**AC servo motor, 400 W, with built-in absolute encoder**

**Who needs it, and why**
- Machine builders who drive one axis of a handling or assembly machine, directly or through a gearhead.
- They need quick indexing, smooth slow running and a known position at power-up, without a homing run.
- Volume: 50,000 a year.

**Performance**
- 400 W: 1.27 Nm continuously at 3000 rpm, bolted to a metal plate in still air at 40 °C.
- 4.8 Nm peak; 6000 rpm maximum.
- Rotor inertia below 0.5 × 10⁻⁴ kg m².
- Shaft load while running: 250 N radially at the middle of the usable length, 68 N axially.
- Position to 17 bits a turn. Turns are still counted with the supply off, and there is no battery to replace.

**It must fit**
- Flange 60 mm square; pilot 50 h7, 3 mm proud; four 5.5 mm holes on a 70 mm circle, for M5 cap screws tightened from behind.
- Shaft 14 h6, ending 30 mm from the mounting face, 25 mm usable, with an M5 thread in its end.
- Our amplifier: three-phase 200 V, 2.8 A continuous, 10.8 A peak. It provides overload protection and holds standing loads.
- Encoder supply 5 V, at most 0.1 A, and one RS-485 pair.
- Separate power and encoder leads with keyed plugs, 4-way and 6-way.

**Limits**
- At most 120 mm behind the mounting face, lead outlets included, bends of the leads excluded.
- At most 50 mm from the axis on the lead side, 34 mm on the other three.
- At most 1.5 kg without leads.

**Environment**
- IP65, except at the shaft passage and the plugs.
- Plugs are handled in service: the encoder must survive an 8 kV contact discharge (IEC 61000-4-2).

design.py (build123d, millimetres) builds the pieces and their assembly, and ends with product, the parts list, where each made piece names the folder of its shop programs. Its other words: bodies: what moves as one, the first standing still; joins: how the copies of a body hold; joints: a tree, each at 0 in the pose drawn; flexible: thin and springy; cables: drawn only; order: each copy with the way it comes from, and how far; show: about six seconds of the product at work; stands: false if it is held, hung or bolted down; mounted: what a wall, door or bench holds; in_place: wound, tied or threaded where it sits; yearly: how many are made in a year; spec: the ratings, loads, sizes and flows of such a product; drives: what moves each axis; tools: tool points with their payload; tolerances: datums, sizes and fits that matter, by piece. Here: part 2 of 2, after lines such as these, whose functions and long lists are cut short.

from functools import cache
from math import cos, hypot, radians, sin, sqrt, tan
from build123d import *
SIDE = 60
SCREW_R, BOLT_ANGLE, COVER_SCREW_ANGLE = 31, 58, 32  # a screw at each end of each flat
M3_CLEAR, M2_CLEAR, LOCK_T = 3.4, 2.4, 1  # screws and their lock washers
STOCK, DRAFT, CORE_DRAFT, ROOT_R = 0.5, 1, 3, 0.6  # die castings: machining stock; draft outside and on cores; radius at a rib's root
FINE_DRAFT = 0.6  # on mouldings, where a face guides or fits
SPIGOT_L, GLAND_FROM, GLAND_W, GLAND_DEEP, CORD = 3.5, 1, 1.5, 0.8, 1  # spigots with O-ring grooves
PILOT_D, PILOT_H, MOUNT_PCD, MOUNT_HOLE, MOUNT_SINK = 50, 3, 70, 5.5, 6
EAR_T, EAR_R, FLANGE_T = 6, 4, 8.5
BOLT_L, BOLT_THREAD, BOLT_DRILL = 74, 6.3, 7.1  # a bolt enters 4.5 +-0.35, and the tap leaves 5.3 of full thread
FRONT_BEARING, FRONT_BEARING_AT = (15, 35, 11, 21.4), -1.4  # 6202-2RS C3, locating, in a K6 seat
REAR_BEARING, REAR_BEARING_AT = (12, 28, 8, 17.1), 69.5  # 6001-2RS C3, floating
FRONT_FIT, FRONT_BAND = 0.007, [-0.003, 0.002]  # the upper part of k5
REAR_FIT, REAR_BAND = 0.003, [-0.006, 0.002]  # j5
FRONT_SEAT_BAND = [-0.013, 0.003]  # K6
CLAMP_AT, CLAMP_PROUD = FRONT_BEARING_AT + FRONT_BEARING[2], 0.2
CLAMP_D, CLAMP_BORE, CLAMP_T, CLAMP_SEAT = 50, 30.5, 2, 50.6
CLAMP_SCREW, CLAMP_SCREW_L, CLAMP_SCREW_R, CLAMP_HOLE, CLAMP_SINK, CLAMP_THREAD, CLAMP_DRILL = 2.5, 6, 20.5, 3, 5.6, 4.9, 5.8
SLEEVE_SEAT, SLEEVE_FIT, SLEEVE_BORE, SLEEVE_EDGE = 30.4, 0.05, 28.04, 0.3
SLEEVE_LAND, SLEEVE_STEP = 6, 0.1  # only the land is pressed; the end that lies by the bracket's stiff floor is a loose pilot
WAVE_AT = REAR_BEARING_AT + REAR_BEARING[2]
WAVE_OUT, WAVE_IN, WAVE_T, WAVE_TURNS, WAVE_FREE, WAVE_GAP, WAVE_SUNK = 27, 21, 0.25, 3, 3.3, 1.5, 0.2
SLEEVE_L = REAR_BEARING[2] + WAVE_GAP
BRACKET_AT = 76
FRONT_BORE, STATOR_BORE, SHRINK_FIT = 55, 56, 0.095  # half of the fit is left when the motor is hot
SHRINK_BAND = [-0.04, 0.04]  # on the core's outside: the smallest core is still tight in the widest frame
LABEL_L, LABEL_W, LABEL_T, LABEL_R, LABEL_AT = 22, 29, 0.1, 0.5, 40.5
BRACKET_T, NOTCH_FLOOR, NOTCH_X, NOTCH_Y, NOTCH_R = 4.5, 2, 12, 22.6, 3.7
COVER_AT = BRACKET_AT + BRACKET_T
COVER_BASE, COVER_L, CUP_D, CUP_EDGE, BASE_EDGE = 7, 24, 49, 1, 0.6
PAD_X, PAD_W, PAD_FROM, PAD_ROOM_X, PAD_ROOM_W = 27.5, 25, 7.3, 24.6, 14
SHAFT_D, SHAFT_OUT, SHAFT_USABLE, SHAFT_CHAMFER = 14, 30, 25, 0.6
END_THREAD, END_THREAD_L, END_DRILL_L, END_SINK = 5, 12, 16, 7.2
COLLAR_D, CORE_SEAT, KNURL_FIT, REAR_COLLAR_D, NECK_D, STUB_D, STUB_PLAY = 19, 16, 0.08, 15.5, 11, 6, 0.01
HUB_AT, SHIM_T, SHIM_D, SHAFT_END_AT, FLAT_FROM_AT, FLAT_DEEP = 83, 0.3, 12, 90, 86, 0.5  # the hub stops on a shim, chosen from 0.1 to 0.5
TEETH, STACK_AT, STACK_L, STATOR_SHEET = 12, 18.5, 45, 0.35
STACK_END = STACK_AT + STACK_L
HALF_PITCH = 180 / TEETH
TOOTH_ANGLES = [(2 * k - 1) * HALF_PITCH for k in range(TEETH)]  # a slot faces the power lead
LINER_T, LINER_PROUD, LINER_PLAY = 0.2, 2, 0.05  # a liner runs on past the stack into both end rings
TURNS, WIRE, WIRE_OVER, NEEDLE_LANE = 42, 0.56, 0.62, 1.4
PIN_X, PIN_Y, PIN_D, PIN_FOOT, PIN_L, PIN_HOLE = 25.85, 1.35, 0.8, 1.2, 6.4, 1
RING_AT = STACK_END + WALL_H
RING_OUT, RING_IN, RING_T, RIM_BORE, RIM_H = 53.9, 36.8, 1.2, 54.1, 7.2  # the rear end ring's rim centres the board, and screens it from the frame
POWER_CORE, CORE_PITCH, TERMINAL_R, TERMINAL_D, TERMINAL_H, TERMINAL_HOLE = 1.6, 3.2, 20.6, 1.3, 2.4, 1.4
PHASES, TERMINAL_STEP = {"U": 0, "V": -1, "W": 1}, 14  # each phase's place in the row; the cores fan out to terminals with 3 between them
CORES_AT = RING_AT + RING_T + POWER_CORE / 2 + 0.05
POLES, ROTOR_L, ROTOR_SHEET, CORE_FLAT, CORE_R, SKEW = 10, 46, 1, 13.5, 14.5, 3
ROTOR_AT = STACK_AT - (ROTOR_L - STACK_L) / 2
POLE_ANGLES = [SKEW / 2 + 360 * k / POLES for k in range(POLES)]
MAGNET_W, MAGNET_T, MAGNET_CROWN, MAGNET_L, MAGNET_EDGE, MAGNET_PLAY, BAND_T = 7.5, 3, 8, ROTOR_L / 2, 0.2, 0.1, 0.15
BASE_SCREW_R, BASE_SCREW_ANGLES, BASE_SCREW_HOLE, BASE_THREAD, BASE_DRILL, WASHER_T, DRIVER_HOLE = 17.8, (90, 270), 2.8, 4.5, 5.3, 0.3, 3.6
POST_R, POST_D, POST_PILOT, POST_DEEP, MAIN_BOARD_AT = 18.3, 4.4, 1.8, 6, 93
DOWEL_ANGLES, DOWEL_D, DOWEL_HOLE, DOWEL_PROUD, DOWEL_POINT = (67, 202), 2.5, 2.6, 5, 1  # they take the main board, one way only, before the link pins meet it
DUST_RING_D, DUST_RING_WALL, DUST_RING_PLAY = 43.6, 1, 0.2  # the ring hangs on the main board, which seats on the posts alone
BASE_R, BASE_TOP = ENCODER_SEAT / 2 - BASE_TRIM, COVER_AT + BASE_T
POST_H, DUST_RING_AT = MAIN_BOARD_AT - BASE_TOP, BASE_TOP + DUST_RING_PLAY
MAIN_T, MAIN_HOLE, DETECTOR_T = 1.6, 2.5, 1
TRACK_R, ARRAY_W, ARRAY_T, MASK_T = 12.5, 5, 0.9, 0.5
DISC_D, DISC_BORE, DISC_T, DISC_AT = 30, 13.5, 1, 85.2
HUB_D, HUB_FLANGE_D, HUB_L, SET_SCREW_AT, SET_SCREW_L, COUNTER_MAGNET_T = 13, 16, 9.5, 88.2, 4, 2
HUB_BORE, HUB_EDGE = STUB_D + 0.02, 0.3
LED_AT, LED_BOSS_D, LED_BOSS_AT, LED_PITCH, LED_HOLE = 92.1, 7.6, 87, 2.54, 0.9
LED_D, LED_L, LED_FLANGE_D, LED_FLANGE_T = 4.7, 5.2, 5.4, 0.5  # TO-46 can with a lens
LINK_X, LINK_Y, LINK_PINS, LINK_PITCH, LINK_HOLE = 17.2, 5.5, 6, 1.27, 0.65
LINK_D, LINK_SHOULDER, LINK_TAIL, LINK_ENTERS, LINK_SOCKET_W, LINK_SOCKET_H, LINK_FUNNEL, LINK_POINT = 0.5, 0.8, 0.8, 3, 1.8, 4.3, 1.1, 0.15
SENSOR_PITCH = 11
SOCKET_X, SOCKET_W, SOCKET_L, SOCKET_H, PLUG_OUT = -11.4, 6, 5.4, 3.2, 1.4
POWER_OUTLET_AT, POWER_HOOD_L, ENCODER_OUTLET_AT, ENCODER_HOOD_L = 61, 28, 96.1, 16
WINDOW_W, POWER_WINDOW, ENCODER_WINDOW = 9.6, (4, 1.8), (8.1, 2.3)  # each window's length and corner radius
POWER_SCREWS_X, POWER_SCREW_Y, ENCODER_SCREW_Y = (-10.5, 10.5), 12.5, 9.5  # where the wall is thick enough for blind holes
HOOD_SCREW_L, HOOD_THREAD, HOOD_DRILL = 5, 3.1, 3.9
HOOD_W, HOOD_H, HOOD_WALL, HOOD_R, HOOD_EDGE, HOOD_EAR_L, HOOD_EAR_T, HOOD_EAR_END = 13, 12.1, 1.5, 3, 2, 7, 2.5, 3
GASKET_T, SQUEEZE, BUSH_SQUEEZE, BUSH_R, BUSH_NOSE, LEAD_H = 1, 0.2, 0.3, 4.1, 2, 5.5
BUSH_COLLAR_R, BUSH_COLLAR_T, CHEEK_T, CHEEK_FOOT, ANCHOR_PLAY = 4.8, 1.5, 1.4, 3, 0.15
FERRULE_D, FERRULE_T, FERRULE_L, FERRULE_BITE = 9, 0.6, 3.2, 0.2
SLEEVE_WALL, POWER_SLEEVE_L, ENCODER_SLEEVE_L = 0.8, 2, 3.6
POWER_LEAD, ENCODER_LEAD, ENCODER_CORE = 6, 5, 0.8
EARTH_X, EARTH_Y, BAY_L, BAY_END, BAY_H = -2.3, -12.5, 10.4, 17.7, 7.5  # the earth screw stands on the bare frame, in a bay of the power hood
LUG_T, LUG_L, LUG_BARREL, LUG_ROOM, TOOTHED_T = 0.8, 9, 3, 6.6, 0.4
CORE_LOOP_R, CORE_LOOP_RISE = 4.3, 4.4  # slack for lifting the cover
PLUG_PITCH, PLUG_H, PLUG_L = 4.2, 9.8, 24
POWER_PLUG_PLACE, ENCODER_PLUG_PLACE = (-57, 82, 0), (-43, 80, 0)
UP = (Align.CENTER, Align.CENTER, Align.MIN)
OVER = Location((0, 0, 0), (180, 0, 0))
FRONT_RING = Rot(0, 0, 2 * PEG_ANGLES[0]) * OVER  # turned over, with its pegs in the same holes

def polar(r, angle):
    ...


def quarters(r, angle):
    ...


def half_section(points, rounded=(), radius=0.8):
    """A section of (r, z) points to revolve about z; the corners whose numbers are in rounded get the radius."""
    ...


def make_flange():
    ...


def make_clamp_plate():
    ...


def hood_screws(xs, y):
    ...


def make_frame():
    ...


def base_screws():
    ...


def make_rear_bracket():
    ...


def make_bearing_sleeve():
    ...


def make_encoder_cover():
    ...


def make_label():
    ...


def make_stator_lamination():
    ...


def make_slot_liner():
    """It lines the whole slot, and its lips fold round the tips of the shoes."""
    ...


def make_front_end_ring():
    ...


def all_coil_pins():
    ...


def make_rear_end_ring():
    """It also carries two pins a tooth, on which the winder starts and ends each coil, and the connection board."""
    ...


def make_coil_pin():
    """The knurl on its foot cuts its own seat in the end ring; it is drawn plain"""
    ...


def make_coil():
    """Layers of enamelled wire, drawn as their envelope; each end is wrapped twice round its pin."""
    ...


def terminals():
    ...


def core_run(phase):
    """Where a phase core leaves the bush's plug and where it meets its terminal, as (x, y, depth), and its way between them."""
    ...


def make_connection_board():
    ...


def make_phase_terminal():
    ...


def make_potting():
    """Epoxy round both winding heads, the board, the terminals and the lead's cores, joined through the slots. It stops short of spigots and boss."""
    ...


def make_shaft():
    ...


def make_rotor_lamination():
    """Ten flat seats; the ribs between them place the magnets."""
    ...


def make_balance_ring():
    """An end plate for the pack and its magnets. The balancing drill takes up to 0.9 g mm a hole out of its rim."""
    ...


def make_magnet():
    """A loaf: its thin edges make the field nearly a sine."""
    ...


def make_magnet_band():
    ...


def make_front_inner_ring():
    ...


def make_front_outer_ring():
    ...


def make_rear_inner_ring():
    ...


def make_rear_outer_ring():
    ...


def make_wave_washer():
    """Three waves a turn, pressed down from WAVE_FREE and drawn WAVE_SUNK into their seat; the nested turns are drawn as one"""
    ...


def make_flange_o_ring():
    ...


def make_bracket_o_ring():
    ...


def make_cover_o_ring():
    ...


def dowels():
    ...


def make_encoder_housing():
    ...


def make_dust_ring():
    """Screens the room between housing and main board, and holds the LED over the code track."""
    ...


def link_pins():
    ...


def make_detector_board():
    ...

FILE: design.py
def make_main_board():
    with BuildPart() as board:
        with BuildSketch():
            Circle(DUST_RING_D / 2)
            with Locations(*quarters(POST_R, 45)):
                Circle(MAIN_HOLE / 2, mode=Mode.SUBTRACT)
            with Locations(*dowels()):
                Circle(DOWEL_HOLE / 2, mode=Mode.SUBTRACT)
            # a driver reaches the housing's screws while the encoder runs
            with Locations(*base_screws()):
                Circle(DRIVER_HOLE / 2, mode=Mode.SUBTRACT)
            with Locations(*link_pins()):
                Circle(LINK_HOLE / 2, mode=Mode.SUBTRACT)
            with Locations((TRACK_R, 0)), GridLocations(LED_PITCH, 0, 2, 1):
                Circle(LED_HOLE / 2, mode=Mode.SUBTRACT)
        extrude(amount=MAIN_T)
    return board.part


def make_link_pin():
    """Its shoulder stands on the detector board; its tip plugs into the main board's socket."""
    free = POST_H - DETECTOR_T - LINK_SOCKET_H
    with BuildPart() as pin:
        Cylinder(LINK_SHOULDER / 2, free - 1, align=UP)
        with Locations((0, 0, -DETECTOR_T - LINK_TAIL)):
            Cylinder(LINK_D / 2, LINK_TAIL + DETECTOR_T + free + LINK_ENTERS, align=UP)
        chamfer(pin.edges().sort_by(Axis.Z)[-1], LINK_POINT)
    return pin.part


def make_link_socket():
    """A strip of spring contacts under the main board, funnels toward -z."""
    with BuildPart() as socket:
        with Locations((0, 0, -LINK_SOCKET_H)):
            Box(LINK_SOCKET_W, LINK_PINS * LINK_PITCH + 0.4, LINK_SOCKET_H, align=UP)
            with GridLocations(0, LINK_PITCH, 1, LINK_PINS):
                Cylinder(LINK_D / 2, LINK_ENTERS + 0.6, align=UP, mode=Mode.SUBTRACT)
                Cone(LINK_FUNNEL / 2, LINK_D / 2, LINK_FUNNEL / 2, align=UP, mode=Mode.SUBTRACT)
        with GridLocations(0, LINK_PITCH, 1, LINK_PINS):
            Cylinder(LINK_D / 2, MAIN_T + LINK_TAIL, align=UP)
    return socket.part


def make_photodiode_array():
    with BuildPart() as array:
        Box(ARRAY_W, ARRAY_W, ARRAY_T, align=UP)
    return array.part


def make_slit_mask():
    with BuildPart() as mask:
        Box(ARRAY_W - 1, ARRAY_W - 1, MASK_T, align=UP)
    return mask.part


def make_led():
    with BuildPart() as led:
        revolve(half_section([(0, 0), (LED_FLANGE_D / 2, 0), (LED_FLANGE_D / 2, LED_FLANGE_T), (LED_D / 2, LED_FLANGE_T), (LED_D / 2, LED_L), (0, LED_L)], (4,), LED_D / 3))
        with Locations((0, 0, -4)), GridLocations(LED_PITCH, 0, 2, 1):
            Box(0.5, 0.5, 4, align=UP)
    return led.part


def hub_contour():
    """(r, z) round the hub's outside, from its front face."""
    seat, edge = DISC_AT - HUB_AT, HUB_EDGE
    return [(HUB_FLANGE_D / 2 - edge, 0), (HUB_FLANGE_D / 2, edge), (HUB_FLANGE_D / 2, seat), (HUB_D / 2, seat), (HUB_D / 2, HUB_L - edge), (HUB_D / 2 - edge, HUB_L)]


def make_disc_hub():
    bore, edge = HUB_BORE / 2, HUB_EDGE
    with BuildPart() as hub:
        revolve(half_section([(bore, edge), (bore + edge, 0), *hub_contour(), (bore + edge, HUB_L), (bore, HUB_L - edge)]))
        with BuildSketch(Plane.YZ):
            with Locations((0, SET_SCREW_AT - HUB_AT)):
                Circle(3 / 2)
        extrude(amount=HUB_D, mode=Mode.SUBTRACT)
    return hub.part


def make_code_disc():
    with BuildPart() as disc:
        with BuildSketch():
            Circle(DISC_D / 2)
            Circle(DISC_BORE / 2, mode=Mode.SUBTRACT)  # room to centre the pattern before the glue sets
        extrude(amount=DISC_T)
    return disc.part


def plain_ring(outside, bore, thickness):
    with BuildPart() as ring:
        with BuildSketch():
            Circle(outside / 2)
            Circle(bore / 2, mode=Mode.SUBTRACT)
        extrude(amount=thickness)
    return ring.part


def make_hub_shim():
    return plain_ring(SHIM_D, STUB_D + 0.05, SHIM_T)


def make_encoder_washer():
    return plain_ring(5, 2.2, WASHER_T)


def make_counter_magnet():
    with BuildPart() as magnet:
        Cylinder(STUB_D / 2, COUNTER_MAGNET_T, align=UP)
        chamfer(magnet.edges().filter_by(GeomType.CIRCLE), 0.15)
    return magnet.part


def make_turn_sensor():
    with BuildPart() as sensor:
        with GridLocations(0, SENSOR_PITCH, 1, 2):
            Box(5, 2, 4.4, align=UP)
        with Locations((0, 0, 2.3)):
            Cylinder(2, SENSOR_PITCH - 2, rotation=(90, 0, 0))
    return sensor.part


def make_board_socket():
    """Molex Pico-Clasp, side entry, mouth toward -x."""
    with BuildPart() as socket:
        Box(SOCKET_L, SOCKET_W, SOCKET_H, align=UP)
        with Locations((-1, 0, SOCKET_H / 2)):
            Box(SOCKET_L, SOCKET_W - 0.9, SOCKET_H - 0.9, mode=Mode.SUBTRACT)
    return socket.part


def make_board_plug():
    with BuildPart() as plug:
        Box(SOCKET_L - 1, SOCKET_W - 1, SOCKET_H - 1, align=(Align.MIN, Align.CENTER, Align.CENTER))
        Box(PLUG_OUT, SOCKET_W, SOCKET_H - 0.2, align=(Align.MAX, Align.CENTER, Align.CENTER))
    return plug.part


# ======== Outlets and plugs

def arch(radius, x, foot=0):
    """A round-topped outline across the lead, at x."""
    with BuildSketch(Plane.YZ.offset(x)) as outline:
        with Locations((0, LEAD_H)):
            Circle(radius)
            Rectangle(2 * radius, LEAD_H - foot, align=(Align.CENTER, Align.MAX))
    return outline.sketch


def collar_x(length):
    """Where the bush begins, in a hood of that length; the ferrule's flange lies against it."""
    return length / 2 - HOOD_WALL - ANCHOR_PLAY - BUSH_COLLAR_T


def ferrule_flats(lead):
    return lead + 2 * (FERRULE_T - FERRULE_BITE)


def hood_block(length, inset, width=HOOD_W, height=HOOD_H):
    """A hood's outside, or with its wall as the inset the room in it."""
    rim = GASKET_T - SQUEEZE
    with BuildPart() as block:
        with BuildSketch(Plane.XY.offset(rim)):
            Rectangle(length - 2 * inset, width - 2 * inset)
        extrude(amount=height - rim - inset, taper=DRAFT)
        fillet(block.edges().group_by(Axis.Z)[-1].filter_by(Axis.X), HOOD_R - inset)
        ends = block.faces().sort_by(Axis.X)
        fillet([edge for end in (ends[0], ends[-1]) for edge in end.edges().sort_by(Axis.Z)[1:]], HOOD_EDGE - inset)
    return block.part


def earth_bay(inset):
    return Pos(EARTH_X, -BAY_END / 2) * Rot(0, 0, 90) * hood_block(BAY_END, inset, BAY_L, BAY_H)


def hood_notch(length):
    with BuildPart() as notch:
        extrude(arch(BUSH_R - BUSH_SQUEEZE, collar_x(length)), amount=HOOD_W / 2)
    return notch.part


def gasket_outline(length, bay, inset=0):
    with BuildSketch() as outline:
        RectangleRounded(length, HOOD_W - 2 * inset, HOOD_EDGE)
        if bay:
            with Locations((EARTH_X, -BAY_END / 2)):
                RectangleRounded(BAY_L - 2 * inset, BAY_END - 2 * inset, HOOD_EDGE)
    return outline.sketch


def outlet_hood(length, lead, screws_x, screw_y, bay=False):
    outside, room = [[hood_block(length, inset), *([earth_bay(inset)] if bay else [])] for inset in (0, HOOD_WALL)]
    notch, gasket, cheek = hood_notch(length), gasket_outline(length + 2 * HOOD_EDGE, bay), ferrule_flats(lead) / 2 + ANCHOR_PLAY
    with BuildPart() as hood:
        add(outside)
        # the ears reach the housing, so the screws squeeze the gasket by SQUEEZE and no more
        with BuildSketch():
            with Locations(*[(x, 0) for x in screws_x]):
                SlotOverall(2 * (screw_y + HOOD_EAR_END), HOOD_EAR_L, rotation=90)
            Rectangle(length, HOOD_W - HOOD_WALL, mode=Mode.SUBTRACT)
        extrude(amount=HOOD_EAR_T)
        extrude(gasket, amount=GASKET_T - SQUEEZE, mode=Mode.SUBTRACT)
        add(room, mode=Mode.SUBTRACT)
        add(notch, mode=Mode.SUBTRACT)
        with BuildSketch(Plane.XY.offset(CHEEK_FOOT)), Locations((collar_x(length) - FERRULE_T - ANCHOR_PLAY - CHEEK_T / 2, 0)):
            Rectangle(CHEEK_T, HOOD_W - 2 * HOOD_WALL + 0.2)
            Rectangle(CHEEK_T, 2 * cheek, mode=Mode.SUBTRACT)
        extrude(amount=HOOD_H - HOOD_WALL - CHEEK_FOOT + 0.1, taper=-FINE_DRAFT)
        with Locations(*hood_screws(screws_x, screw_y)):
            Hole(M2_CLEAR / 2)
    return hood.part


def make_power_hood():
    return outlet_hood(POWER_HOOD_L, POWER_LEAD, POWER_SCREWS_X, POWER_SCREW_Y, bay=True)


def make_encoder_hood():
    return outlet_hood(ENCODER_HOOD_L, ENCODER_LEAD, [0], ENCODER_SCREW_Y)


def lead_bush(length, lead, window_x, window, sleeve_l, bay=False):
    """Gasket, bush with its collar, and a plug for the window in one; the hood presses it shut on the lead's jacket."""
    start, gasket = collar_x(length), gasket_outline(length, bay, 0.1)
    with BuildPart() as bush:
        extrude(gasket, amount=GASKET_T)
        with BuildSketch(), Locations((window_x, 0)):
            RectangleRounded(window[0], WINDOW_W, window[1])
        extrude(amount=-sleeve_l)
        extrude(arch(BUSH_R, start), amount=length / 2 + BUSH_NOSE - start)
        extrude(arch(BUSH_COLLAR_R, start), amount=BUSH_COLLAR_T)
        with Locations((start, 0, LEAD_H)):
            Cylinder(lead / 2, length, rotation=(0, 90, 0), align=UP, mode=Mode.SUBTRACT)
    return bush.part


def make_power_bush():
    """Its plug grips the three phase cores, and shuts the window while the resin is poured."""
    window_x = POWER_OUTLET_AT - CORES_AT
    blank = lead_bush(POWER_HOOD_L, POWER_LEAD, window_x, POWER_WINDOW, POWER_SLEEVE_L, bay=True)
    with BuildPart() as bush:
        add(blank)
        with BuildSketch():
            with Locations((window_x, 0)), GridLocations(0, CORE_PITCH, 1, len(PHASES)):
                Circle(POWER_CORE / 2)
            # the earth lug lies on the bare frame
            with Locations((EARTH_X, EARTH_Y)):
                Circle(LUG_ROOM / 2)
                RectangleRounded(LUG_BARREL + 1, LUG_L + LUG_BARREL, 1, align=(Align.CENTER, Align.MIN))
        extrude(amount=POWER_SLEEVE_L, both=True, mode=Mode.SUBTRACT)
    return bush.part


def make_encoder_bush():
    """The board plug passes through its sleeve."""
    blank = lead_bush(ENCODER_HOOD_L, ENCODER_LEAD, 0, ENCODER_WINDOW, ENCODER_SLEEVE_L)
    with BuildPart() as bush:
        add(blank)
        with BuildSketch():
            RectangleRounded(ENCODER_WINDOW[0] - 2 * SLEEVE_WALL, WINDOW_W - 2 * SLEEVE_WALL, ENCODER_WINDOW[1] - SLEEVE_WALL)
        extrude(amount=ENCODER_SLEEVE_L, both=True, mode=Mode.SUBTRACT)
    return bush.part


def ferrule(lead):
    """A flanged sleeve, crimped to a hexagon on the jacket; it runs from its flange toward -x."""
    with BuildPart() as sleeve:
        with BuildSketch(Plane.YZ):
            RegularPolygon(ferrule_flats(lead) / 2, 6, major_radius=False, rotation=30)
        extrude(amount=-FERRULE_L)
        with BuildSketch(Plane.YZ):
            Circle(FERRULE_D / 2)
        extrude(amount=-FERRULE_T)
        with BuildSketch(Plane.YZ):
            Circle(lead / 2 - FERRULE_BITE)
        extrude(amount=-FERRULE_L, mode=Mode.SUBTRACT)
    return sleeve.part


def make_power_ferrule():
    return ferrule(POWER_LEAD)


def make_encoder_ferrule():
    return ferrule(ENCODER_LEAD)


def lead_plug(columns):
    """A keyed, latching plug with two rows of crimp contacts; its lead enters at y = 0."""
    rear = PLUG_L / 2
    with BuildPart() as plug:
        Box(columns * PLUG_PITCH + 1.4, rear, PLUG_H, align=(Align.CENTER, Align.MIN, Align.MIN))
        fillet(plug.edges().filter_by(Axis.Y), 0.8)
        with BuildSketch(Plane.XZ.offset(-rear)):
            with Locations((0, PLUG_H / 2)), GridLocations(PLUG_PITCH, PLUG_PITCH, columns, 2):
                RectangleRounded(3.6, 3.6, 0.8)
                Circle(1.1, mode=Mode.SUBTRACT)
        extrude(amount=rear - PLUG_L)
        with BuildSketch(Plane.YZ):
            with Locations((rear, PLUG_H)):
                Polygon((-7, 1.4), (-2, 1.4), (-2, 0), (0, 0), (0, 1.4), (6, 1.4), (6, 0.4), (8, 1.6), (8, 2.4), (-7, 2.4), align=None)
        extrude(amount=1.6, both=True)
    return plug.part


def make_power_plug():
    return lead_plug(2)


def make_encoder_plug():
    return lead_plug(3)


def make_earth_lug():
    with BuildPart() as lug:
        with BuildSketch():
            Circle(2.75)
            Rectangle(LUG_L, LUG_BARREL - 0.6, align=(Align.MIN, Align.CENTER))
            Circle(1.6, mode=Mode.SUBTRACT)
        extrude(amount=LUG_T)
        with BuildSketch(Plane.YZ.offset(LUG_L)):
            with Locations((0, LUG_BARREL / 2 + 0.05)):
                Circle(LUG_BARREL / 2)
        extrude(amount=-4.5)
    return lug.part


# ======== Screws

def pan_screw(d, length, head_d, head_h):
    with BuildPart() as screw:
        revolve(half_section([(0, -length), (0.38 * d, -length), (d / 2, 0.12 * d - length), (d / 2, 0), (head_d / 2, 0), (head_d / 2, head_h), (0, head_h)], (5,), 0.55 * head_h))
        with BuildSketch(Plane.XY.offset(head_h)):
            for angle in (0, 90):
                Rectangle(0.5 * head_d, 0.12 * head_d, rotation=angle)
        extrude(amount=-0.6 * head_h, mode=Mode.SUBTRACT)
    return screw.part


def make_lock_washer():
    """A split spring washer, drawn pressed flat."""
    with BuildPart() as washer:
        with BuildSketch():
            Circle(5.6 / 2)
            Circle(3.1 / 2, mode=Mode.SUBTRACT)
            Rectangle(3, 0.3, align=(Align.MIN, Align.CENTER), mode=Mode.SUBTRACT)
        extrude(amount=LOCK_T)
    return washer.part


def make_toothed_washer():
    """Drawn pressed flat."""
    with BuildPart() as washer:
        with BuildSketch():
            Circle(6 / 2)
            Circle(3.2 / 2, mode=Mode.SUBTRACT)
            with PolarLocations(6 / 2, 6):
                Rectangle(1.4, 1, mode=Mode.SUBTRACT)
        extrude(amount=TOOTHED_T)
    return washer.part


def make_clamp_screw():
    r, head = CLAMP_SCREW / 2, CLAMP_SINK / 2
    with BuildPart() as screw:
        revolve(half_section([(0, -CLAMP_SCREW_L), (r - 0.25, -CLAMP_SCREW_L), (r, 0.25 - CLAMP_SCREW_L), (r, r - head), (head, 0), (0, 0)]))
        with BuildSketch():
            RegularPolygon(0.75, 6, major_radius=False)
        extrude(amount=-1, mode=Mode.SUBTRACT)
    return screw.part


def make_through_bolt():
    return pan_screw(3, BOLT_L, 5.6, 2.4)


def make_cover_screw():
    return pan_screw(3, 12, 5.6, 2.4)


def make_earth_screw():
    return pan_screw(3, 5, 5.6, 2.4)


def make_encoder_screw():
    return pan_screw(2, 6, 4, 1.6)


def make_hood_screw():
    return pan_screw(2, HOOD_SCREW_L, 4, 1.6)


def make_board_screw():
    return pan_screw(2.2, 6.5, 4.2, 1.8)


def make_set_screw():
    with BuildPart() as screw:
        revolve(half_section([(0, -SET_SCREW_L), (1.15, -SET_SCREW_L), (1.5, 0.35 - SET_SCREW_L), (1.5, 0), (0, 0)]))
        with BuildSketch():
            RegularPolygon(0.75, 6, major_radius=False)
        extrude(amount=-1.5, mode=Mode.SUBTRACT)
    return screw.part


# ======== Places. The motor lies on a flat, its shaft toward -y, its mounting face at y = 0

MOTOR = Location((0, 0, SIDE / 2), (-90, 0, 0))
POWER_OUTLET = MOTOR * Plane((-SIDE / 2, 0, POWER_OUTLET_AT), x_dir=(0, 0, -1), z_dir=(-1, 0, 0)).location
ENCODER_OUTLET = MOTOR * Plane((-PAD_X, 0, ENCODER_OUTLET_AT), x_dir=(0, 0, 1), z_dir=(-1, 0, 0)).location
EARTH = POWER_OUTLET * Pos(EARTH_X, EARTH_Y)
STATOR_SHEETS, PACK_SHEETS, ROTOR_MID = int(STACK_L / STATOR_SHEET), round(MAGNET_L / ROTOR_SHEET), ROTOR_AT + MAGNET_L
SHEET_PITCH = STACK_L / STATOR_SHEETS  # a stator sheet with its insulating coat
ROWS = (OVER, Location())  # front and rear pack, each from the rotor's middle outward
GLAND_MID = GLAND_FROM + GLAND_W / 2
BOARD_TOP, DETECTOR_TOP = MAIN_BOARD_AT + MAIN_T, BASE_TOP + DETECTOR_T


def at(depth, angle=0, r=0):
    return MOTOR * Rot(0, 0, angle) * Pos(r, 0, depth)


if __name__ == "__main__":
    stator_lamination, rotor_lamination, magnet = make_stator_lamination(), make_rotor_lamination(), make_magnet()
    liner, coil, coil_pin, terminal = make_slot_liner(), make_coil(), make_coil_pin(), make_phase_terminal()
    balance_ring, link_pin, lock_washer, washer, clamp_screw = make_balance_ring(), make_link_pin(), make_lock_washer(), make_encoder_washer(), make_clamp_screw()
    bolt, cover_screw, encoder_screw, hood_screw, board_screw = make_through_bolt(), make_cover_screw(), make_encoder_screw(), make_hood_screw(), make_board_screw()
    assembly = Compound(children=[
        at(0) * make_flange(),  # Flange-1
        at(FLANGE_T) * make_frame(),  # Frame-1
        at(BRACKET_AT) * make_rear_bracket(),  # Rear bracket-1
        at(COVER_AT) * make_encoder_cover(),  # Encoder cover-1
        at(LABEL_AT, 0, SIDE / 2) * Rot(0, 90, 0) * make_label(),  # Label-1
        *[at(BRACKET_AT + NOTCH_FLOOR, BOLT_ANGLE + 90 * k, SCREW_R) * bolt for k in range(4)],  # Through bolt
        *[at(COVER_AT + COVER_BASE, COVER_SCREW_ANGLE + 90 * k, SCREW_R) * lock_washer for k in range(4)],  # Lock washer
        *[at(COVER_AT + COVER_BASE + LOCK_T, COVER_SCREW_ANGLE + 90 * k, SCREW_R) * cover_screw for k in range(4)],  # Cover screw
        at(FLANGE_T + GLAND_MID) * make_flange_o_ring(),  # Flange O-ring-1
        at(BRACKET_AT - GLAND_MID) * make_bracket_o_ring(),  # Bracket O-ring-1
        at(COVER_AT + GLAND_MID) * make_cover_o_ring(),  # Cover O-ring-1
        *[at(STACK_AT + k * SHEET_PITCH) * stator_lamination for k in range(STATOR_SHEETS)],  # Stator lamination
        *[at(STACK_AT - LINER_PROUD, angle + HALF_PITCH) * liner for angle in TOOTH_ANGLES],  # Slot liner
        at(STACK_AT) * FRONT_RING * make_front_end_ring(),  # Front end ring-1
        at(STACK_END) * make_rear_end_ring(),  # Rear end ring-1
        *[at(STACK_END + PIN_FOOT) * Pos(x, y) * coil_pin for x, y in all_coil_pins()],  # Coil pin
        *[at(STACK_AT, angle) * coil for angle in TOOTH_ANGLES],  # Stator coil
        at(RING_AT) * make_connection_board(),  # Connection board-1
        *[at(RING_AT + RING_T) * Pos(x, y) * terminal for x, y in terminals()],  # Phase terminal
        at(STACK_AT) * make_potting(),  # Potting resin-1
        at(0) * make_shaft(),  # Shaft-1
        *[at(ROTOR_MID) * row * Pos(0, 0, k * ROTOR_SHEET) * rotor_lamination for row in ROWS for k in range(PACK_SHEETS)],  # Rotor lamination
        *[at(ROTOR_MID) * row * Rot(0, 0, angle) * Pos(CORE_FLAT, 0) * magnet for row in ROWS for angle in POLE_ANGLES],  # Rotor magnet
        *[at(ROTOR_MID) * row * Pos(0, 0, MAGNET_L) * balance_ring for row in ROWS],  # Balance ring
        at(ROTOR_AT) * make_magnet_band(),  # Magnet band-1
        at(FRONT_BEARING_AT) * make_front_inner_ring(),  # Front bearing inner ring-1
        at(FRONT_BEARING_AT) * make_front_outer_ring(),  # Front bearing outer ring-1
        at(CLAMP_AT) * make_clamp_plate(),  # Clamp plate-1
        *[at(CLAMP_AT + CLAMP_T, 45 + 90 * k, CLAMP_SCREW_R) * clamp_screw for k in range(4)],  # Clamp screw
        at(REAR_BEARING_AT) * make_bearing_sleeve(),  # Bearing sleeve-1
        at(REAR_BEARING_AT) * make_rear_inner_ring(),  # Rear bearing inner ring-1
        at(REAR_BEARING_AT) * make_rear_outer_ring(),  # Rear bearing outer ring-1
        at(WAVE_AT) * make_wave_washer(),  # Wave washer-1
        EARTH * Rot(0, 0, 90) * make_earth_lug(),  # Earth lug-1
        EARTH * Pos(0, 0, LUG_T) * make_toothed_washer(),  # Toothed washer-1
        EARTH * Pos(0, 0, LUG_T + TOOTHED_T) * make_earth_screw(),  # Earth screw-1
        at(COVER_AT) * make_encoder_housing(),  # Encoder housing-1
        *[at(BASE_TOP, angle, BASE_SCREW_R) * washer for angle in BASE_SCREW_ANGLES],  # Encoder washer
        *[at(BASE_TOP + WASHER_T, angle, BASE_SCREW_R) * encoder_screw for angle in BASE_SCREW_ANGLES],  # Encoder screw
        at(BASE_TOP) * make_detector_board(),  # Detector board-1
        at(DETECTOR_TOP, 0, TRACK_R) * make_photodiode_array(),  # Photodiode array-1
        at(DETECTOR_TOP + ARRAY_T, 0, TRACK_R) * make_slit_mask(),  # Slit mask-1
        *[at(DETECTOR_TOP) * Pos(x, y) * link_pin for x, y in link_pins()],  # Link pin
        at(HUB_AT - SHIM_T) * make_hub_shim(),  # Hub shim-1
        at(HUB_AT) * make_disc_hub(),  # Disc hub-1
        at(DISC_AT) * make_code_disc(),  # Code disc-1
        at(SET_SCREW_AT, 0, STUB_D / 2 - FLAT_DEEP + SET_SCREW_L) * Rot(0, 90, 0) * make_set_screw(),  # Set screw-1
        at(HUB_AT + HUB_L - COUNTER_MAGNET_T) * make_counter_magnet(),  # Counter magnet-1
        at(DUST_RING_AT) * make_dust_ring(),  # Dust ring-1
        at(LED_AT, 0, TRACK_R) * OVER * make_led(),  # LED-1
        at(MAIN_BOARD_AT) * make_main_board(),  # Main board-1
        *[at(BOARD_TOP, 45 + 90 * k, POST_R) * board_screw for k in range(4)],  # Board screw
        at(MAIN_BOARD_AT) * Pos(LINK_X, LINK_Y) * make_link_socket(),  # Link socket-1
        at(BOARD_TOP) * make_turn_sensor(),  # Turn sensor-1
        at(BOARD_TOP, 0, SOCKET_X) * make_board_socket(),  # Board socket-1
        at(BOARD_TOP + SOCKET_H / 2, 0, SOCKET_X - SOCKET_L / 2) * make_board_plug(),  # Board plug-1
        POWER_OUTLET * make_power_bush(),  # Power lead bush-1
        ENCODER_OUTLET * make_encoder_bush(),  # Encoder lead bush-1
        POWER_OUTLET * Pos(collar_x(POWER_HOOD_L), 0, LEAD_H) * make_power_ferrule(),  # Power ferrule-1
        ENCODER_OUTLET * Pos(collar_x(ENCODER_HOOD_L), 0, LEAD_H) * make_encoder_ferrule(),  # Encoder ferrule-1
        POWER_OUTLET * make_power_hood(),  # Power hood-1
        ENCODER_OUTLET * make_encoder_hood(),  # Encoder hood-1
        *[POWER_OUTLET * Pos(x, y, HOOD_EAR_T) * hood_screw for x, y in hood_screws(POWER_SCREWS_X, POWER_SCREW_Y)],  # Hood screw
        *[ENCODER_OUTLET * Pos(x, y, HOOD_EAR_T) * hood_screw for x, y in hood_screws([0], ENCODER_SCREW_Y)],  # Hood screw
        Pos(POWER_PLUG_PLACE) * make_power_plug(),  # Power plug-1
        Location(ENCODER_PLUG_PLACE, 180) * make_encoder_plug(),  # Encoder plug-1
    ])


def copies(piece, last, first=1):
    return [f"{piece}-{k}" for k in range(first, last + 1)]

def lead(d, finish, *stations):
    """A cable through stations (x, y, depth, dx, dy, ddepth) about the motor's axis."""
    return {"d": d, "finish": finish, "through": [["stator", [x, depth, SIDE / 2 - y], list(Vector(dx, dz, -dy).normalized())] for x, y, depth, dx, dy, dz in stations]}


def outer_lead(d, x, jacket_at, way, floor_x, plug):
    """A lead runs through its ferrule and bush, turns down to the floor in a half circle and runs back to its plug."""
    turn_at, floor_y = jacket_at + way * (FERRULE_L + BUSH_COLLAR_T + HOOD_WALL), (SIDE - d) / 2
    radius = hypot(floor_x - x, floor_y) / 2
    return lead(d, "black rubber", (x, 0, jacket_at, 0, 0, way), (x, 0, turn_at, 0, 0, way),
                ((x + floor_x) / 2, floor_y / 2, turn_at + way * radius, floor_x - x, floor_y, 0), (floor_x, floor_y, turn_at, 0, 0, -way),
                (plug[0], (SIDE - PLUG_H) / 2, plug[1], 0, 0, -way))


def at_jacket(row, side, way):
    offset = POWER_CORE / 2 + 0.15
    return POWER_X + row * offset, side * offset, POWER_JACKET_AT, 0, 0, way


def phase_core(finish, row, side, phase):
    """From the jacket's end, round the bend in the hood, through the bush's plug and over the board to its terminal."""
    (start, end, way), bend, plug = core_run(phase), 3 * POWER_CORE + 0.2, -SIDE / 2 - GASKET_T
    return lead(POWER_CORE, finish, at_jacket(row, side, 1), (plug - bend, start.Y, CORES_AT - bend, 0, 0, 1), (plug, start.Y, CORES_AT, 1, 0, 0), (*(start + way), *way), (*end, *way))


def earth_core():
    """From its lug in a bow, under the phases, to the jacket's end."""
    x, y, depth, bend = -SIDE / 2 - LUG_BARREL / 2, -EARTH_Y - LUG_L, POWER_OUTLET_AT - EARTH_X, 3 * POWER_CORE + 0.4
    return lead(POWER_CORE, "#8fbf26 plastic", (x, y, depth, 0, -1, 0), (x - 2.2, y - bend + 0.2, depth - bend, -0.35, 0, -1), at_jacket(1, -1, -1))


def encoder_core(finish, y):
    """A core from the jacket's end through the cover's window, and down one turn of a helix into the board plug."""
    plug_x, r, bend = SOCKET_X - SOCKET_L / 2 - PLUG_OUT, CORE_LOOP_R - y, 3 * ENCODER_CORE + 0.2
    helix = [(plug_x + r * sin(radians(a)), CORE_LOOP_R - r * cos(radians(a)), SOCKET_WIRES_AT + CORE_LOOP_RISE * (1 + cos(radians(a / 2))) / 2,
              *polar(r, a), -CORE_LOOP_RISE * sin(radians(a / 2)) / 4) for a in range(0, 361, 90)]
    return lead(ENCODER_CORE, finish, (ENCODER_X, y, ENCODER_JACKET_AT, 0, 0, -1), (ENCODER_X + bend, y, ENCODER_JACKET_AT - bend, 1, 0, 0),
                (-PAD_ROOM_X, y, ENCODER_OUTLET_AT, 1, 0, 0.4), *helix)


POWER_X, ENCODER_X, SOCKET_WIRES_AT = -SIDE / 2 - LEAD_H, -PAD_X - LEAD_H, BOARD_TOP + SOCKET_H / 2
POWER_JACKET_AT, ENCODER_JACKET_AT = POWER_OUTLET_AT - collar_x(POWER_HOOD_L) + FERRULE_L, ENCODER_OUTLET_AT + collar_x(ENCODER_HOOD_L) - FERRULE_L
STATOR_STACK = copies("Stator lamination", STATOR_SHEETS)
FRONT_PACK, REAR_PACK = copies("Rotor lamination", PACK_SHEETS), copies("Rotor lamination", 2 * PACK_SHEETS, PACK_SHEETS + 1)
COILS, PINS, MAGNETS, BALANCE_RINGS = copies("Stator coil", TEETH), copies("Coil pin", 2 * TEETH), copies("Rotor magnet", 2 * POLES), copies("Balance ring", 2)
REAR, FRONT, FAR = [0, 1, 0], [0, -1, 0], [-1, 0, 0]
AXIS = [0, 0, SIDE / 2]


def put(names, way, travel):
    return {"put": [names] if isinstance(names, str) else names, "from": way, "travel": travel}


def pack(name, sheets, way):
    """Sheets as their die stacks and clinches them: they reach the line as one pack."""
    return {"group": name, "steps": [{"put": sheets[:1]}, *[put(sheet, way, 2) for sheet in sheets[1:]]]}


product = {
    "name": "AC servo motor, 60 mm flange, 400 W",
    "yearly": 50000,
    "pieces": {
        "Flange": {"folder": "flange", "material": "aluminium A380", "finish": "aluminium"},
        "Frame": {"folder": "frame", "material": "aluminium 6063-T6", "finish": "black paint"},
        "Rear bracket": {"folder": "rear_bracket", "material": "aluminium A380", "finish": "aluminium"},
        "Encoder cover": {"folder": "encoder_cover", "material": "aluminium A380", "finish": "black paint"},
        "Label": {"folder": "label", "material": "PET", "finish": "white plastic"},
        "Shaft": {"folder": "shaft", "material": "steel C45", "finish": "steel"},
        # the stator's strip comes fully annealed, with a C5 insulating coat on both sides; the rotor's core carries a steady flux
        "Stator lamination": {"folder": "stator_lamination", "material": "electrical steel M270-35A", "finish": "steel"},
        "Rotor lamination": {"folder": "rotor_lamination", "material": "steel DC01", "finish": "steel"},
        "Balance ring": {"folder": "balance_ring", "material": "brass C260", "finish": "brass"},
        "Clamp plate": {"folder": "clamp_plate", "material": "structural steel S355", "finish": "zinc steel"},
        "Bearing sleeve": {"folder": "bearing_sleeve", "material": "steel C45", "finish": "steel"},
        "Front end ring": {"folder": "front_end_ring", "material": "PPS-GF40", "finish": "#e6dcc0 plastic"},
        "Rear end ring": {"folder": "rear_end_ring", "material": "PPS-GF40", "finish": "#e6dcc0 plastic"},
        "Connection board": {"folder": "connection_board", "material": "FR4", "finish": "green plastic"},
        "Encoder housing": {"folder": "encoder_housing", "material": "PPS-GF40", "finish": "dark grey plastic"},
        "Dust ring": {"folder": "dust_ring", "material": "PPS-GF40", "finish": "black plastic"},
        "Disc hub": {"folder": "disc_hub", "material": "aluminium 6061-T6", "finish": "aluminium"},
        "Detector board": {"folder": "detector_board", "material": "FR4", "finish": "green plastic"},
        "Main board": {"folder": "main_board", "material": "FR4", "finish": "green plastic"},
        "Power hood": {"folder": "power_hood", "material": "PBT-GF30 V0", "finish": "black plastic"},
        "Encoder hood": {"folder": "encoder_hood", "material": "PBT-GF30 V0", "finish": "black plastic"},
        "Power lead bush": {"folder": "power_bush", "material": "rubber NBR", "finish": "black rubber"},
        "Encoder lead bush": {"folder": "encoder_bush", "material": "rubber NBR", "finish": "black rubber"},
        "Stator coil": {"bought": f"enamelled copper winding wire {WIRE}, grade 2, class F, {TURNS} turns", "material": "copper", "finish": "copper", "grams": 10.9},
        "Coil pin": {"bought": f"tinned coil former pin {PIN_D} x {PIN_L}, pointed, with a knurled foot", "material": "brass", "finish": "zinc steel", "grams": 0.03},
        "Slot liner": {"bought": f"slot insulation film {LINER_T}, polyester-aramid, class F, creased", "material": "PET", "finish": "white plastic", "grams": 0.38},
        "Potting resin": {"bought": "clear epoxy potting resin, class F", "material": "resin", "finish": "clear", "grams": 26},
        "Phase terminal": {"bought": "turret solder terminal 1.3 mm, 15 A", "material": "brass", "finish": "brass", "grams": 0.06},
        "Rotor magnet": {"bought": f"NdFeB loaf magnet N48SH {MAGNET_L:g} x {MAGNET_W} x {MAGNET_T}", "material": "steel", "finish": "chrome", "grams": 3.5},
        "Magnet band": {"bought": f"glass-fibre banding tape {BAND_T}", "material": "fabric", "finish": "#d8d0a8 plastic", "grams": 1.4},
        # both bearings are sealed and greased, with C3 clearance; each outer ring carries its balls and seals
        "Front bearing inner ring": {"bought": "BEARING 6202"},
        "Front bearing outer ring": {"bought": "BEARING 6202", "finish": "blackened steel"},
        "Rear bearing inner ring": {"bought": "BEARING 6001"},
        "Rear bearing outer ring": {"bought": "BEARING 6001", "finish": "blackened steel"},
        "Clamp screw": {"bought": f"ISO10642 M{CLAMP_SCREW}x{CLAMP_SCREW_L}"},
        "Wave washer": {"bought": f"nested wave spring washer {WAVE_IN} x {WAVE_OUT}, {WAVE_TURNS} turns of {WAVE_T}, free height {WAVE_FREE}, 105 N at {WAVE_GAP}", "material": "spring steel",
                        "finish": "blackened steel", "grams": 1.3, "flexible": True},
        "Flange O-ring": {"bought": "ORING 53x1", "material": "rubber NBR"},
        "Bracket O-ring": {"bought": "ORING 54x1", "material": "rubber NBR"},
        "Cover O-ring": {"bought": "ORING 50x1", "material": "rubber NBR"},
        "Through bolt": {"bought": f"pan head through bolt M3 x {BOLT_L} +-0.2, class 8.8", "material": "steel", "finish": "blackened steel", "grams": 4.5,
                         "threads": [{"male": True, "d": 3, "pitch": 0.5, "from": [0, 0, 18 - BOLT_L], "to": [0, 0, -BOLT_L]}]},
        "Cover screw": {"bought": "ISO7045 M3x12", "finish": "blackened steel"},
        "Earth screw": {"bought": "ISO7045 M3x5"},
        "Toothed washer": {"bought": "toothed lock washer DIN 6797 A M3", "material": "spring steel", "finish": "zinc steel", "grams": 0.05},
        "Lock washer": {"bought": "spring lock washer DIN 7980 M3", "material": "spring steel", "finish": "blackened steel", "grams": 0.13},
        "Encoder screw": {"bought": "ISO7045 M2x6"},
        "Encoder washer": {"bought": "ISO7089 M2"},  # washers come captive on their screws
        "Hub shim": {"bought": f"shim ring DIN 988 {STUB_D} x {SHIM_D} x {SHIM_T}", "material": "steel", "finish": "steel", "grams": 0.2},
        "Hood screw": {"bought": f"ISO7045 M2x{HOOD_SCREW_L}", "finish": "blackened steel"},
        "Power ferrule": {"bought": f"flanged crimp ferrule for a {POWER_LEAD} mm jacket", "material": "brass", "finish": "brass", "grams": 0.5},
        "Encoder ferrule": {"bought": f"flanged crimp ferrule for a {ENCODER_LEAD} mm jacket", "material": "brass", "finish": "brass", "grams": 0.5},
        "Board screw": {"bought": "TAPPING 2.2x6.5"},
        "Set screw": {"bought": f"ISO4026 M3x{SET_SCREW_L}"},
        "Earth lug": {"bought": "crimp ring terminal M3 for 0.75 mm2 earth wire", "material": "copper", "finish": "zinc steel", "grams": 0.4},
        # disc, mask and array are a matched set from an optics supplier; their patterns are left off
        "Code disc": {"bought": f"glass encoder code disc {DISC_D} x {DISC_BORE} x {DISC_T}, 17 bit", "material": "glass", "finish": "clear", "grams": 1.5},
        "Slit mask": {"bought": "glass encoder reticle 4 x 4 x 0.5", "material": "glass", "finish": "clear", "grams": 0.02},
        "Photodiode array": {"bought": "encoder photodiode array, optical QFN 5 x 5, 3.3 V", "material": "plastic", "finish": "black plastic", "grams": 0.06},
        "LED": {"bought": "collimated encoder LED, red, TO-46 with lens, 2 V 20 mA", "material": "glass", "finish": "clear", "grams": 0.3},
        "Counter magnet": {"bought": "MAGNET 6x2"},  # magnetised across its diameter
        "Turn sensor": {"bought": "Wiegand pulse sensor, SMD, 13 x 5 x 4.4", "material": "copper", "finish": "copper", "grams": 0.8},
        "Link pin": {"bought": "board-to-board solder pin 0.5, shouldered, 8.2 high", "material": "brass", "finish": "brass", "grams": 0.03},
        "Link socket": {"bought": "socket strip 1 x 6, 1.27 pitch, 4.3 high, 1 A", "material": "plastic", "finish": "black plastic", "grams": 0.15},
        "Board socket": {"bought": "Molex Pico-Clasp socket 202396-0407, 50 V 1 A, to 105 C", "material": "plastic", "finish": "white plastic", "grams": 0.1},
        "Board plug": {"bought": "Molex Pico-Clasp plug 501330-0400, 50 V 1 A, to 105 C", "material": "plastic", "finish": "white plastic", "grams": 0.1},
        "Power plug": {"bought": "keyed crimp plug, 4 way, 4.2 pitch, 600 V 13 A", "material": "plastic", "finish": "white plastic", "grams": 3},
        "Encoder plug": {"bought": "keyed crimp plug, 6 way, 4.2 pitch", "material": "plastic", "finish": "white plastic", "grams": 4},
    },
    "bodies": {
        "stator": ["Frame-1"],
        "rotor": ["Shaft-1", *FRONT_PACK, *REAR_PACK, *MAGNETS, *BALANCE_RINGS, "Magnet band-1", "Front bearing inner ring-1", "Rear bearing inner ring-1",
                  "Hub shim-1", "Disc hub-1", "Code disc-1", "Set screw-1", "Counter magnet-1"],
    },
    "joins": [
        *[[a, b, "crimp"] for sheets in (STATOR_STACK, FRONT_PACK, REAR_PACK) for a, b in zip(sheets, sheets[1:])],  # clinched by their interlocks
        *[[sheet, "Frame-1", "press"] for sheet in STATOR_STACK],  # the frame is shrunk on at 160 deg C
        # each coil is wound round its tooth, over both end rings and the walls of two liners
        *[[coil, ring, "tie"] for coil in COILS for ring in ("Front end ring-1", "Rear end ring-1")],
        *[[coil, f"Slot liner-{k}", "tie"] for k, coil in enumerate(COILS, 1)],
        *[[pin, "Rear end ring-1", "press"] for pin in PINS], *[[COILS[k // 2], pin, "solder"] for k, pin in enumerate(PINS)],
        *[[name, "Connection board-1", "solder"] for name in PINS + copies("Phase terminal", 3)],
        *[["Potting resin-1", name, "glue"] for name in ["Frame-1", "Front end ring-1", "Rear end ring-1", "Connection board-1", *COILS]],
        *[[name, "Shaft-1", "press"] for name in FRONT_PACK + REAR_PACK + BALANCE_RINGS],  # on the knurl
        # a magnet is glued to every sheet under it and named with one of them
        *[[name, (FRONT_PACK, REAR_PACK)[k // POLES][PACK_SHEETS // 2], "glue"] for k, name in enumerate(MAGNETS)],
        *[["Magnet band-1", name, "tie"] for name in MAGNETS],  # wound under tension, then cured
        ["Front bearing inner ring-1", "Shaft-1", "press"], ["Rear bearing inner ring-1", "Shaft-1", "press"], ["Bearing sleeve-1", "Rear bracket-1", "press"],
        ["Code disc-1", "Disc hub-1", "glue"], ["Counter magnet-1", "Disc hub-1", "glue"],
        ["Detector board-1", "Encoder housing-1", "glue"], ["Photodiode array-1", "Detector board-1", "solder"], ["Slit mask-1", "Photodiode array-1", "glue"],
        *[[name, "Detector board-1", "solder"] for name in copies("Link pin", LINK_PINS)], ["Dust ring-1", "Main board-1", "glue"],
        *[[name, "Main board-1", "solder"] for name in ("Link socket-1", "LED-1", "Turn sensor-1", "Board socket-1")],
        ["Board plug-1", "Board socket-1", "press"],  # a friction lock that a finger undoes
        ["Label-1", "Frame-1", "glue"],
        # through bolts (0.6 Nm), clamp screws (0.3 Nm), M2 screws and the set screw go in with thread locker, which is not listed
    ],
    "joints": [{"name": "shaft", "type": "hinge", "on": "stator", "moves": "rotor", "at": AXIS, "axis": FRONT}],
    "drives": [{"joint": "shaft", "by": [STATOR_STACK[STATOR_SHEETS // 4], "Rotor magnet-1"], "rated": 1.27, "peak": 4.8, "speed": 6000 * 6, "brake": False}],
    "tools": [{"on": "Shaft-1", "at": [0, SHAFT_USABLE / 2 - SHAFT_OUT, SIDE / 2], "payload_kg": 25}],
    # Supplies, both from the servo amplifier, which also holds the overload protection and the stop circuit:
    #   motor: three-phase 200 V, 2.8 A rated, 10.8 A peak; power plug, cores U red, V white, W black (0.75 mm2) to the phase terminals,
    #          four coils a phase in star on the connection board; earth green-yellow to the lug on the frame, under the power hood
    #   encoder: 5 V, about 44 mA of the 100 allowed, and one RS-485 pair; encoder plug, cores red, black, brown and blue to the board socket.
    #          With the supply off, each pulse of the turn sensor charges a
    #          capacitor that feeds only the turn counter and its direction sensor. There is no brake and no fan.
    "cables": [
        outer_lead(POWER_LEAD, POWER_X, POWER_JACKET_AT, -1, -59.4, POWER_PLUG_PLACE),
        phase_core("red plastic", 1, 1, "U"), phase_core("white plastic", -1, -1, "V"), phase_core("black plastic", -1, 1, "W"), earth_core(),
        outer_lead(ENCODER_LEAD, ENCODER_X, ENCODER_JACKET_AT, 1, -48, ENCODER_PLUG_PLACE),
        *[encoder_core(f"{colour} plastic", y) for colour, y in (("red", 1.5), ("black", 0.5), ("brown", -0.5), ("blue", -1.5))],
    ],
    "order": [
        {"put": ["Frame-1"]},
        {"group": "wound stator", "steps": [
            pack("stator pack", STATOR_STACK, REAR), {"put": ["@stator pack"]},
            put(copies("Slot liner", TEETH), REAR, 55),
            put("Front end ring-1", FRONT, 10), put("Rear end ring-1", REAR, 10), put(PINS, REAR, 10),
            {"put": COILS, "in_place": "wound"},  # the winder wraps both ends on their pins, which are then dipped in solder
            put("Connection board-1", REAR, 10), put(copies("Phase terminal", 3), REAR, 10)]},
        put("@wound stator", REAR, 70),  # the fixture holds the frame by its flats and the stator by its notch
        # bush and ferrule come on the lead; its cores are soldered and the winding is tested while the frame is open and empty
        put("Power lead bush-1", FAR, 15), put("Power ferrule-1", FAR, 15),
        put("Earth lug-1", FAR, 10), put("Toothed washer-1", FAR, 10), put("Earth screw-1", FAR, 15),
        put("Power hood-1", FAR, 15), put(copies("Hood screw", 4), FAR, 15), put("Power plug-1", FAR, 15),
        {"put": ["Potting resin-1"], "in_place": "poured"},  # under vacuum, round a mandrel and between two caps
        {"group": "front end", "steps": [
            {"put": ["Flange-1"]}, put(["Front bearing outer ring-1", "Front bearing inner ring-1"], REAR, 20),
            put("Clamp plate-1", REAR, 10), put(copies("Clamp screw", 4), REAR, 10), put("Flange O-ring-1", REAR, 10),
            {"group": "rotor", "steps": [
                {"put": ["Shaft-1"]}, put("Balance ring-1", REAR, 80),  # rings and packs go on over the press tool's two pins
                pack("front pack", FRONT_PACK, FRONT), put("@front pack", REAR, 80), put(MAGNETS[:POLES], REAR, 25),
                pack("rear pack", REAR_PACK, REAR), put("@rear pack", REAR, 55), put(MAGNETS[POLES:], REAR, 25),
                put("Balance ring-2", REAR, 30),
                {"put": ["Magnet band-1"], "in_place": "wound"},  # then magnetised, and balanced to G2.5 by drilling the two rings
                put(["Rear bearing inner ring-1", "Rear bearing outer ring-1"], REAR, 25)]},
            put("@rotor", REAR, 50)]},  # a sleeve through the shaft hole backs the inner ring
        put("@front end", FRONT, 90),
        {"group": "rear end", "steps": [
            {"put": ["Rear bracket-1"]}, put("Bearing sleeve-1", FRONT, 15), put("Bracket O-ring-1", FRONT, 10), put("Cover O-ring-1", REAR, 10), put("Wave washer-1", FRONT, 15)]},
        put("@rear end", REAR, 25),
        put(copies("Through bolt", 4), REAR, 80),
        put("Encoder housing-1", REAR, 15), put(copies("Encoder washer", 2), REAR, 20), put(copies("Encoder screw", 2), REAR, 20),  # snug only
        {"group": "detector", "steps": [{"put": ["Detector board-1"]}, put("Photodiode array-1", REAR, 5), put("Slit mask-1", REAR, 5), put(copies("Link pin", LINK_PINS), REAR, 5)]},
        put("@detector", REAR, 15),
        put("Hub shim-1", REAR, 15),  # chosen for a gap of 0.3 from the measured heights of mask and shoulder
        {"group": "hub", "steps": [{"put": ["Disc hub-1"]}, put("Counter magnet-1", REAR, 5)]},
        put("@hub", REAR, 15), put("Set screw-1", [1, 0, 0], 6),
        put("Code disc-1", REAR, 15),  # centred to 0.003 under a camera while the shaft turns in its own bearings; then its UV glue is cured
        {"group": "main board", "steps": [
            {"put": ["Main board-1"]}, put(["Turn sensor-1", "Board socket-1"], REAR, 5), put(["Link socket-1", "LED-1"], FRONT, 8), put("Dust ring-1", FRONT, 15)]},
        put("@main board", REAR, 18), put(copies("Board screw", 4), REAR, 10),
        # The housing is now slid on the live signals, and its screws are tightened through the main board.
        # A run against a reference encoder stores the angle of the poles and what error is left.
        put("Board plug-1", FAR, 10),  # first passed through the window of the loose cover
        put("Encoder cover-1", REAR, 25), put(copies("Lock washer", 4), REAR, 20), put(copies("Cover screw", 4), REAR, 30),
        put("Encoder lead bush-1", FAR, 15), put("Encoder ferrule-1", FAR, 15), put("Encoder hood-1", FAR, 15), put(copies("Hood screw", 6, 5), FAR, 15),
        put("Encoder plug-1", FRONT, 30),
        put("Label-1", [1, 0, 0], 10),
    ],
    "show": [{"move": {"shaft": 90}, "seconds": 0.7}, {"move": {"shaft": 270}, "seconds": 0.9}, {"move": {"shaft": -180}, "seconds": 1.4},
             {"move": {"shaft": 1440}, "seconds": 3, "steady": True}],
    "tolerances": {
        "Shaft": {"features": [{"at": [SHAFT_D / 2, 0, SHAFT_USABLE / 2 - SHAFT_OUT], "size": "h6"},
                               {"at": [(FRONT_BEARING[0] + FRONT_FIT) / 2, 0, FRONT_BEARING_AT + FRONT_BEARING[2] / 2], "size": FRONT_BAND},
                               {"at": [(REAR_BEARING[0] + REAR_FIT) / 2, 0, REAR_BEARING_AT + REAR_BEARING[2] / 2], "size": REAR_BAND}]},
        "Flange": {"features": [{"at": [PILOT_D / 2, 0, -PILOT_H / 2], "size": "h7"},
                                {"at": [FRONT_BEARING[1] / 2, 0, FRONT_BEARING_AT + FRONT_BEARING[2] / 2], "size": FRONT_SEAT_BAND}]},
        "Stator lamination": {"features": [{"at": [(STATOR_BORE + SHRINK_FIT) / 2, 0, STATOR_SHEET / 2], "size": SHRINK_BAND}]},
        "Bearing sleeve": {"features": [{"at": [(SLEEVE_SEAT + SLEEVE_FIT) / 2, 0, SLEEVE_LAND / 2], "size": "js7"}, {"at": [SLEEVE_BORE / 2, 0, SLEEVE_L / 2], "size": "H6"}]},
        "Rear bracket": {"features": [{"at": [SLEEVE_SEAT / 2, 0, REAR_BEARING_AT - BRACKET_AT + SLEEVE_LAND / 2], "size": "JS7"}]},
    },
    "stands": False,
    "mounted": ["Flange-1"],
    # IP65 leaves out the shaft passage and the plugs; 200 V is the amplifier's class, not a mains connection
    "spec": {"grams": 1360, "volts": 200, "watts": 400, "ip": 65, "mates": [["Flange-1", f"PCD {MOUNT_PCD}"], ["Shaft-1", f"M{END_THREAD}"]],
             "loads": [{"on": "Shaft-1", "newtons": 250, "way": [0, 0, -1], "at": [0, SHAFT_USABLE / 2 - SHAFT_OUT, SIDE / 2]},
                       {"on": "Shaft-1", "newtons": 68, "way": REAR, "at": [0, -SHAFT_OUT, SIDE / 2]}, {"joint": "shaft", "newton_metres": 4.8}]},
}
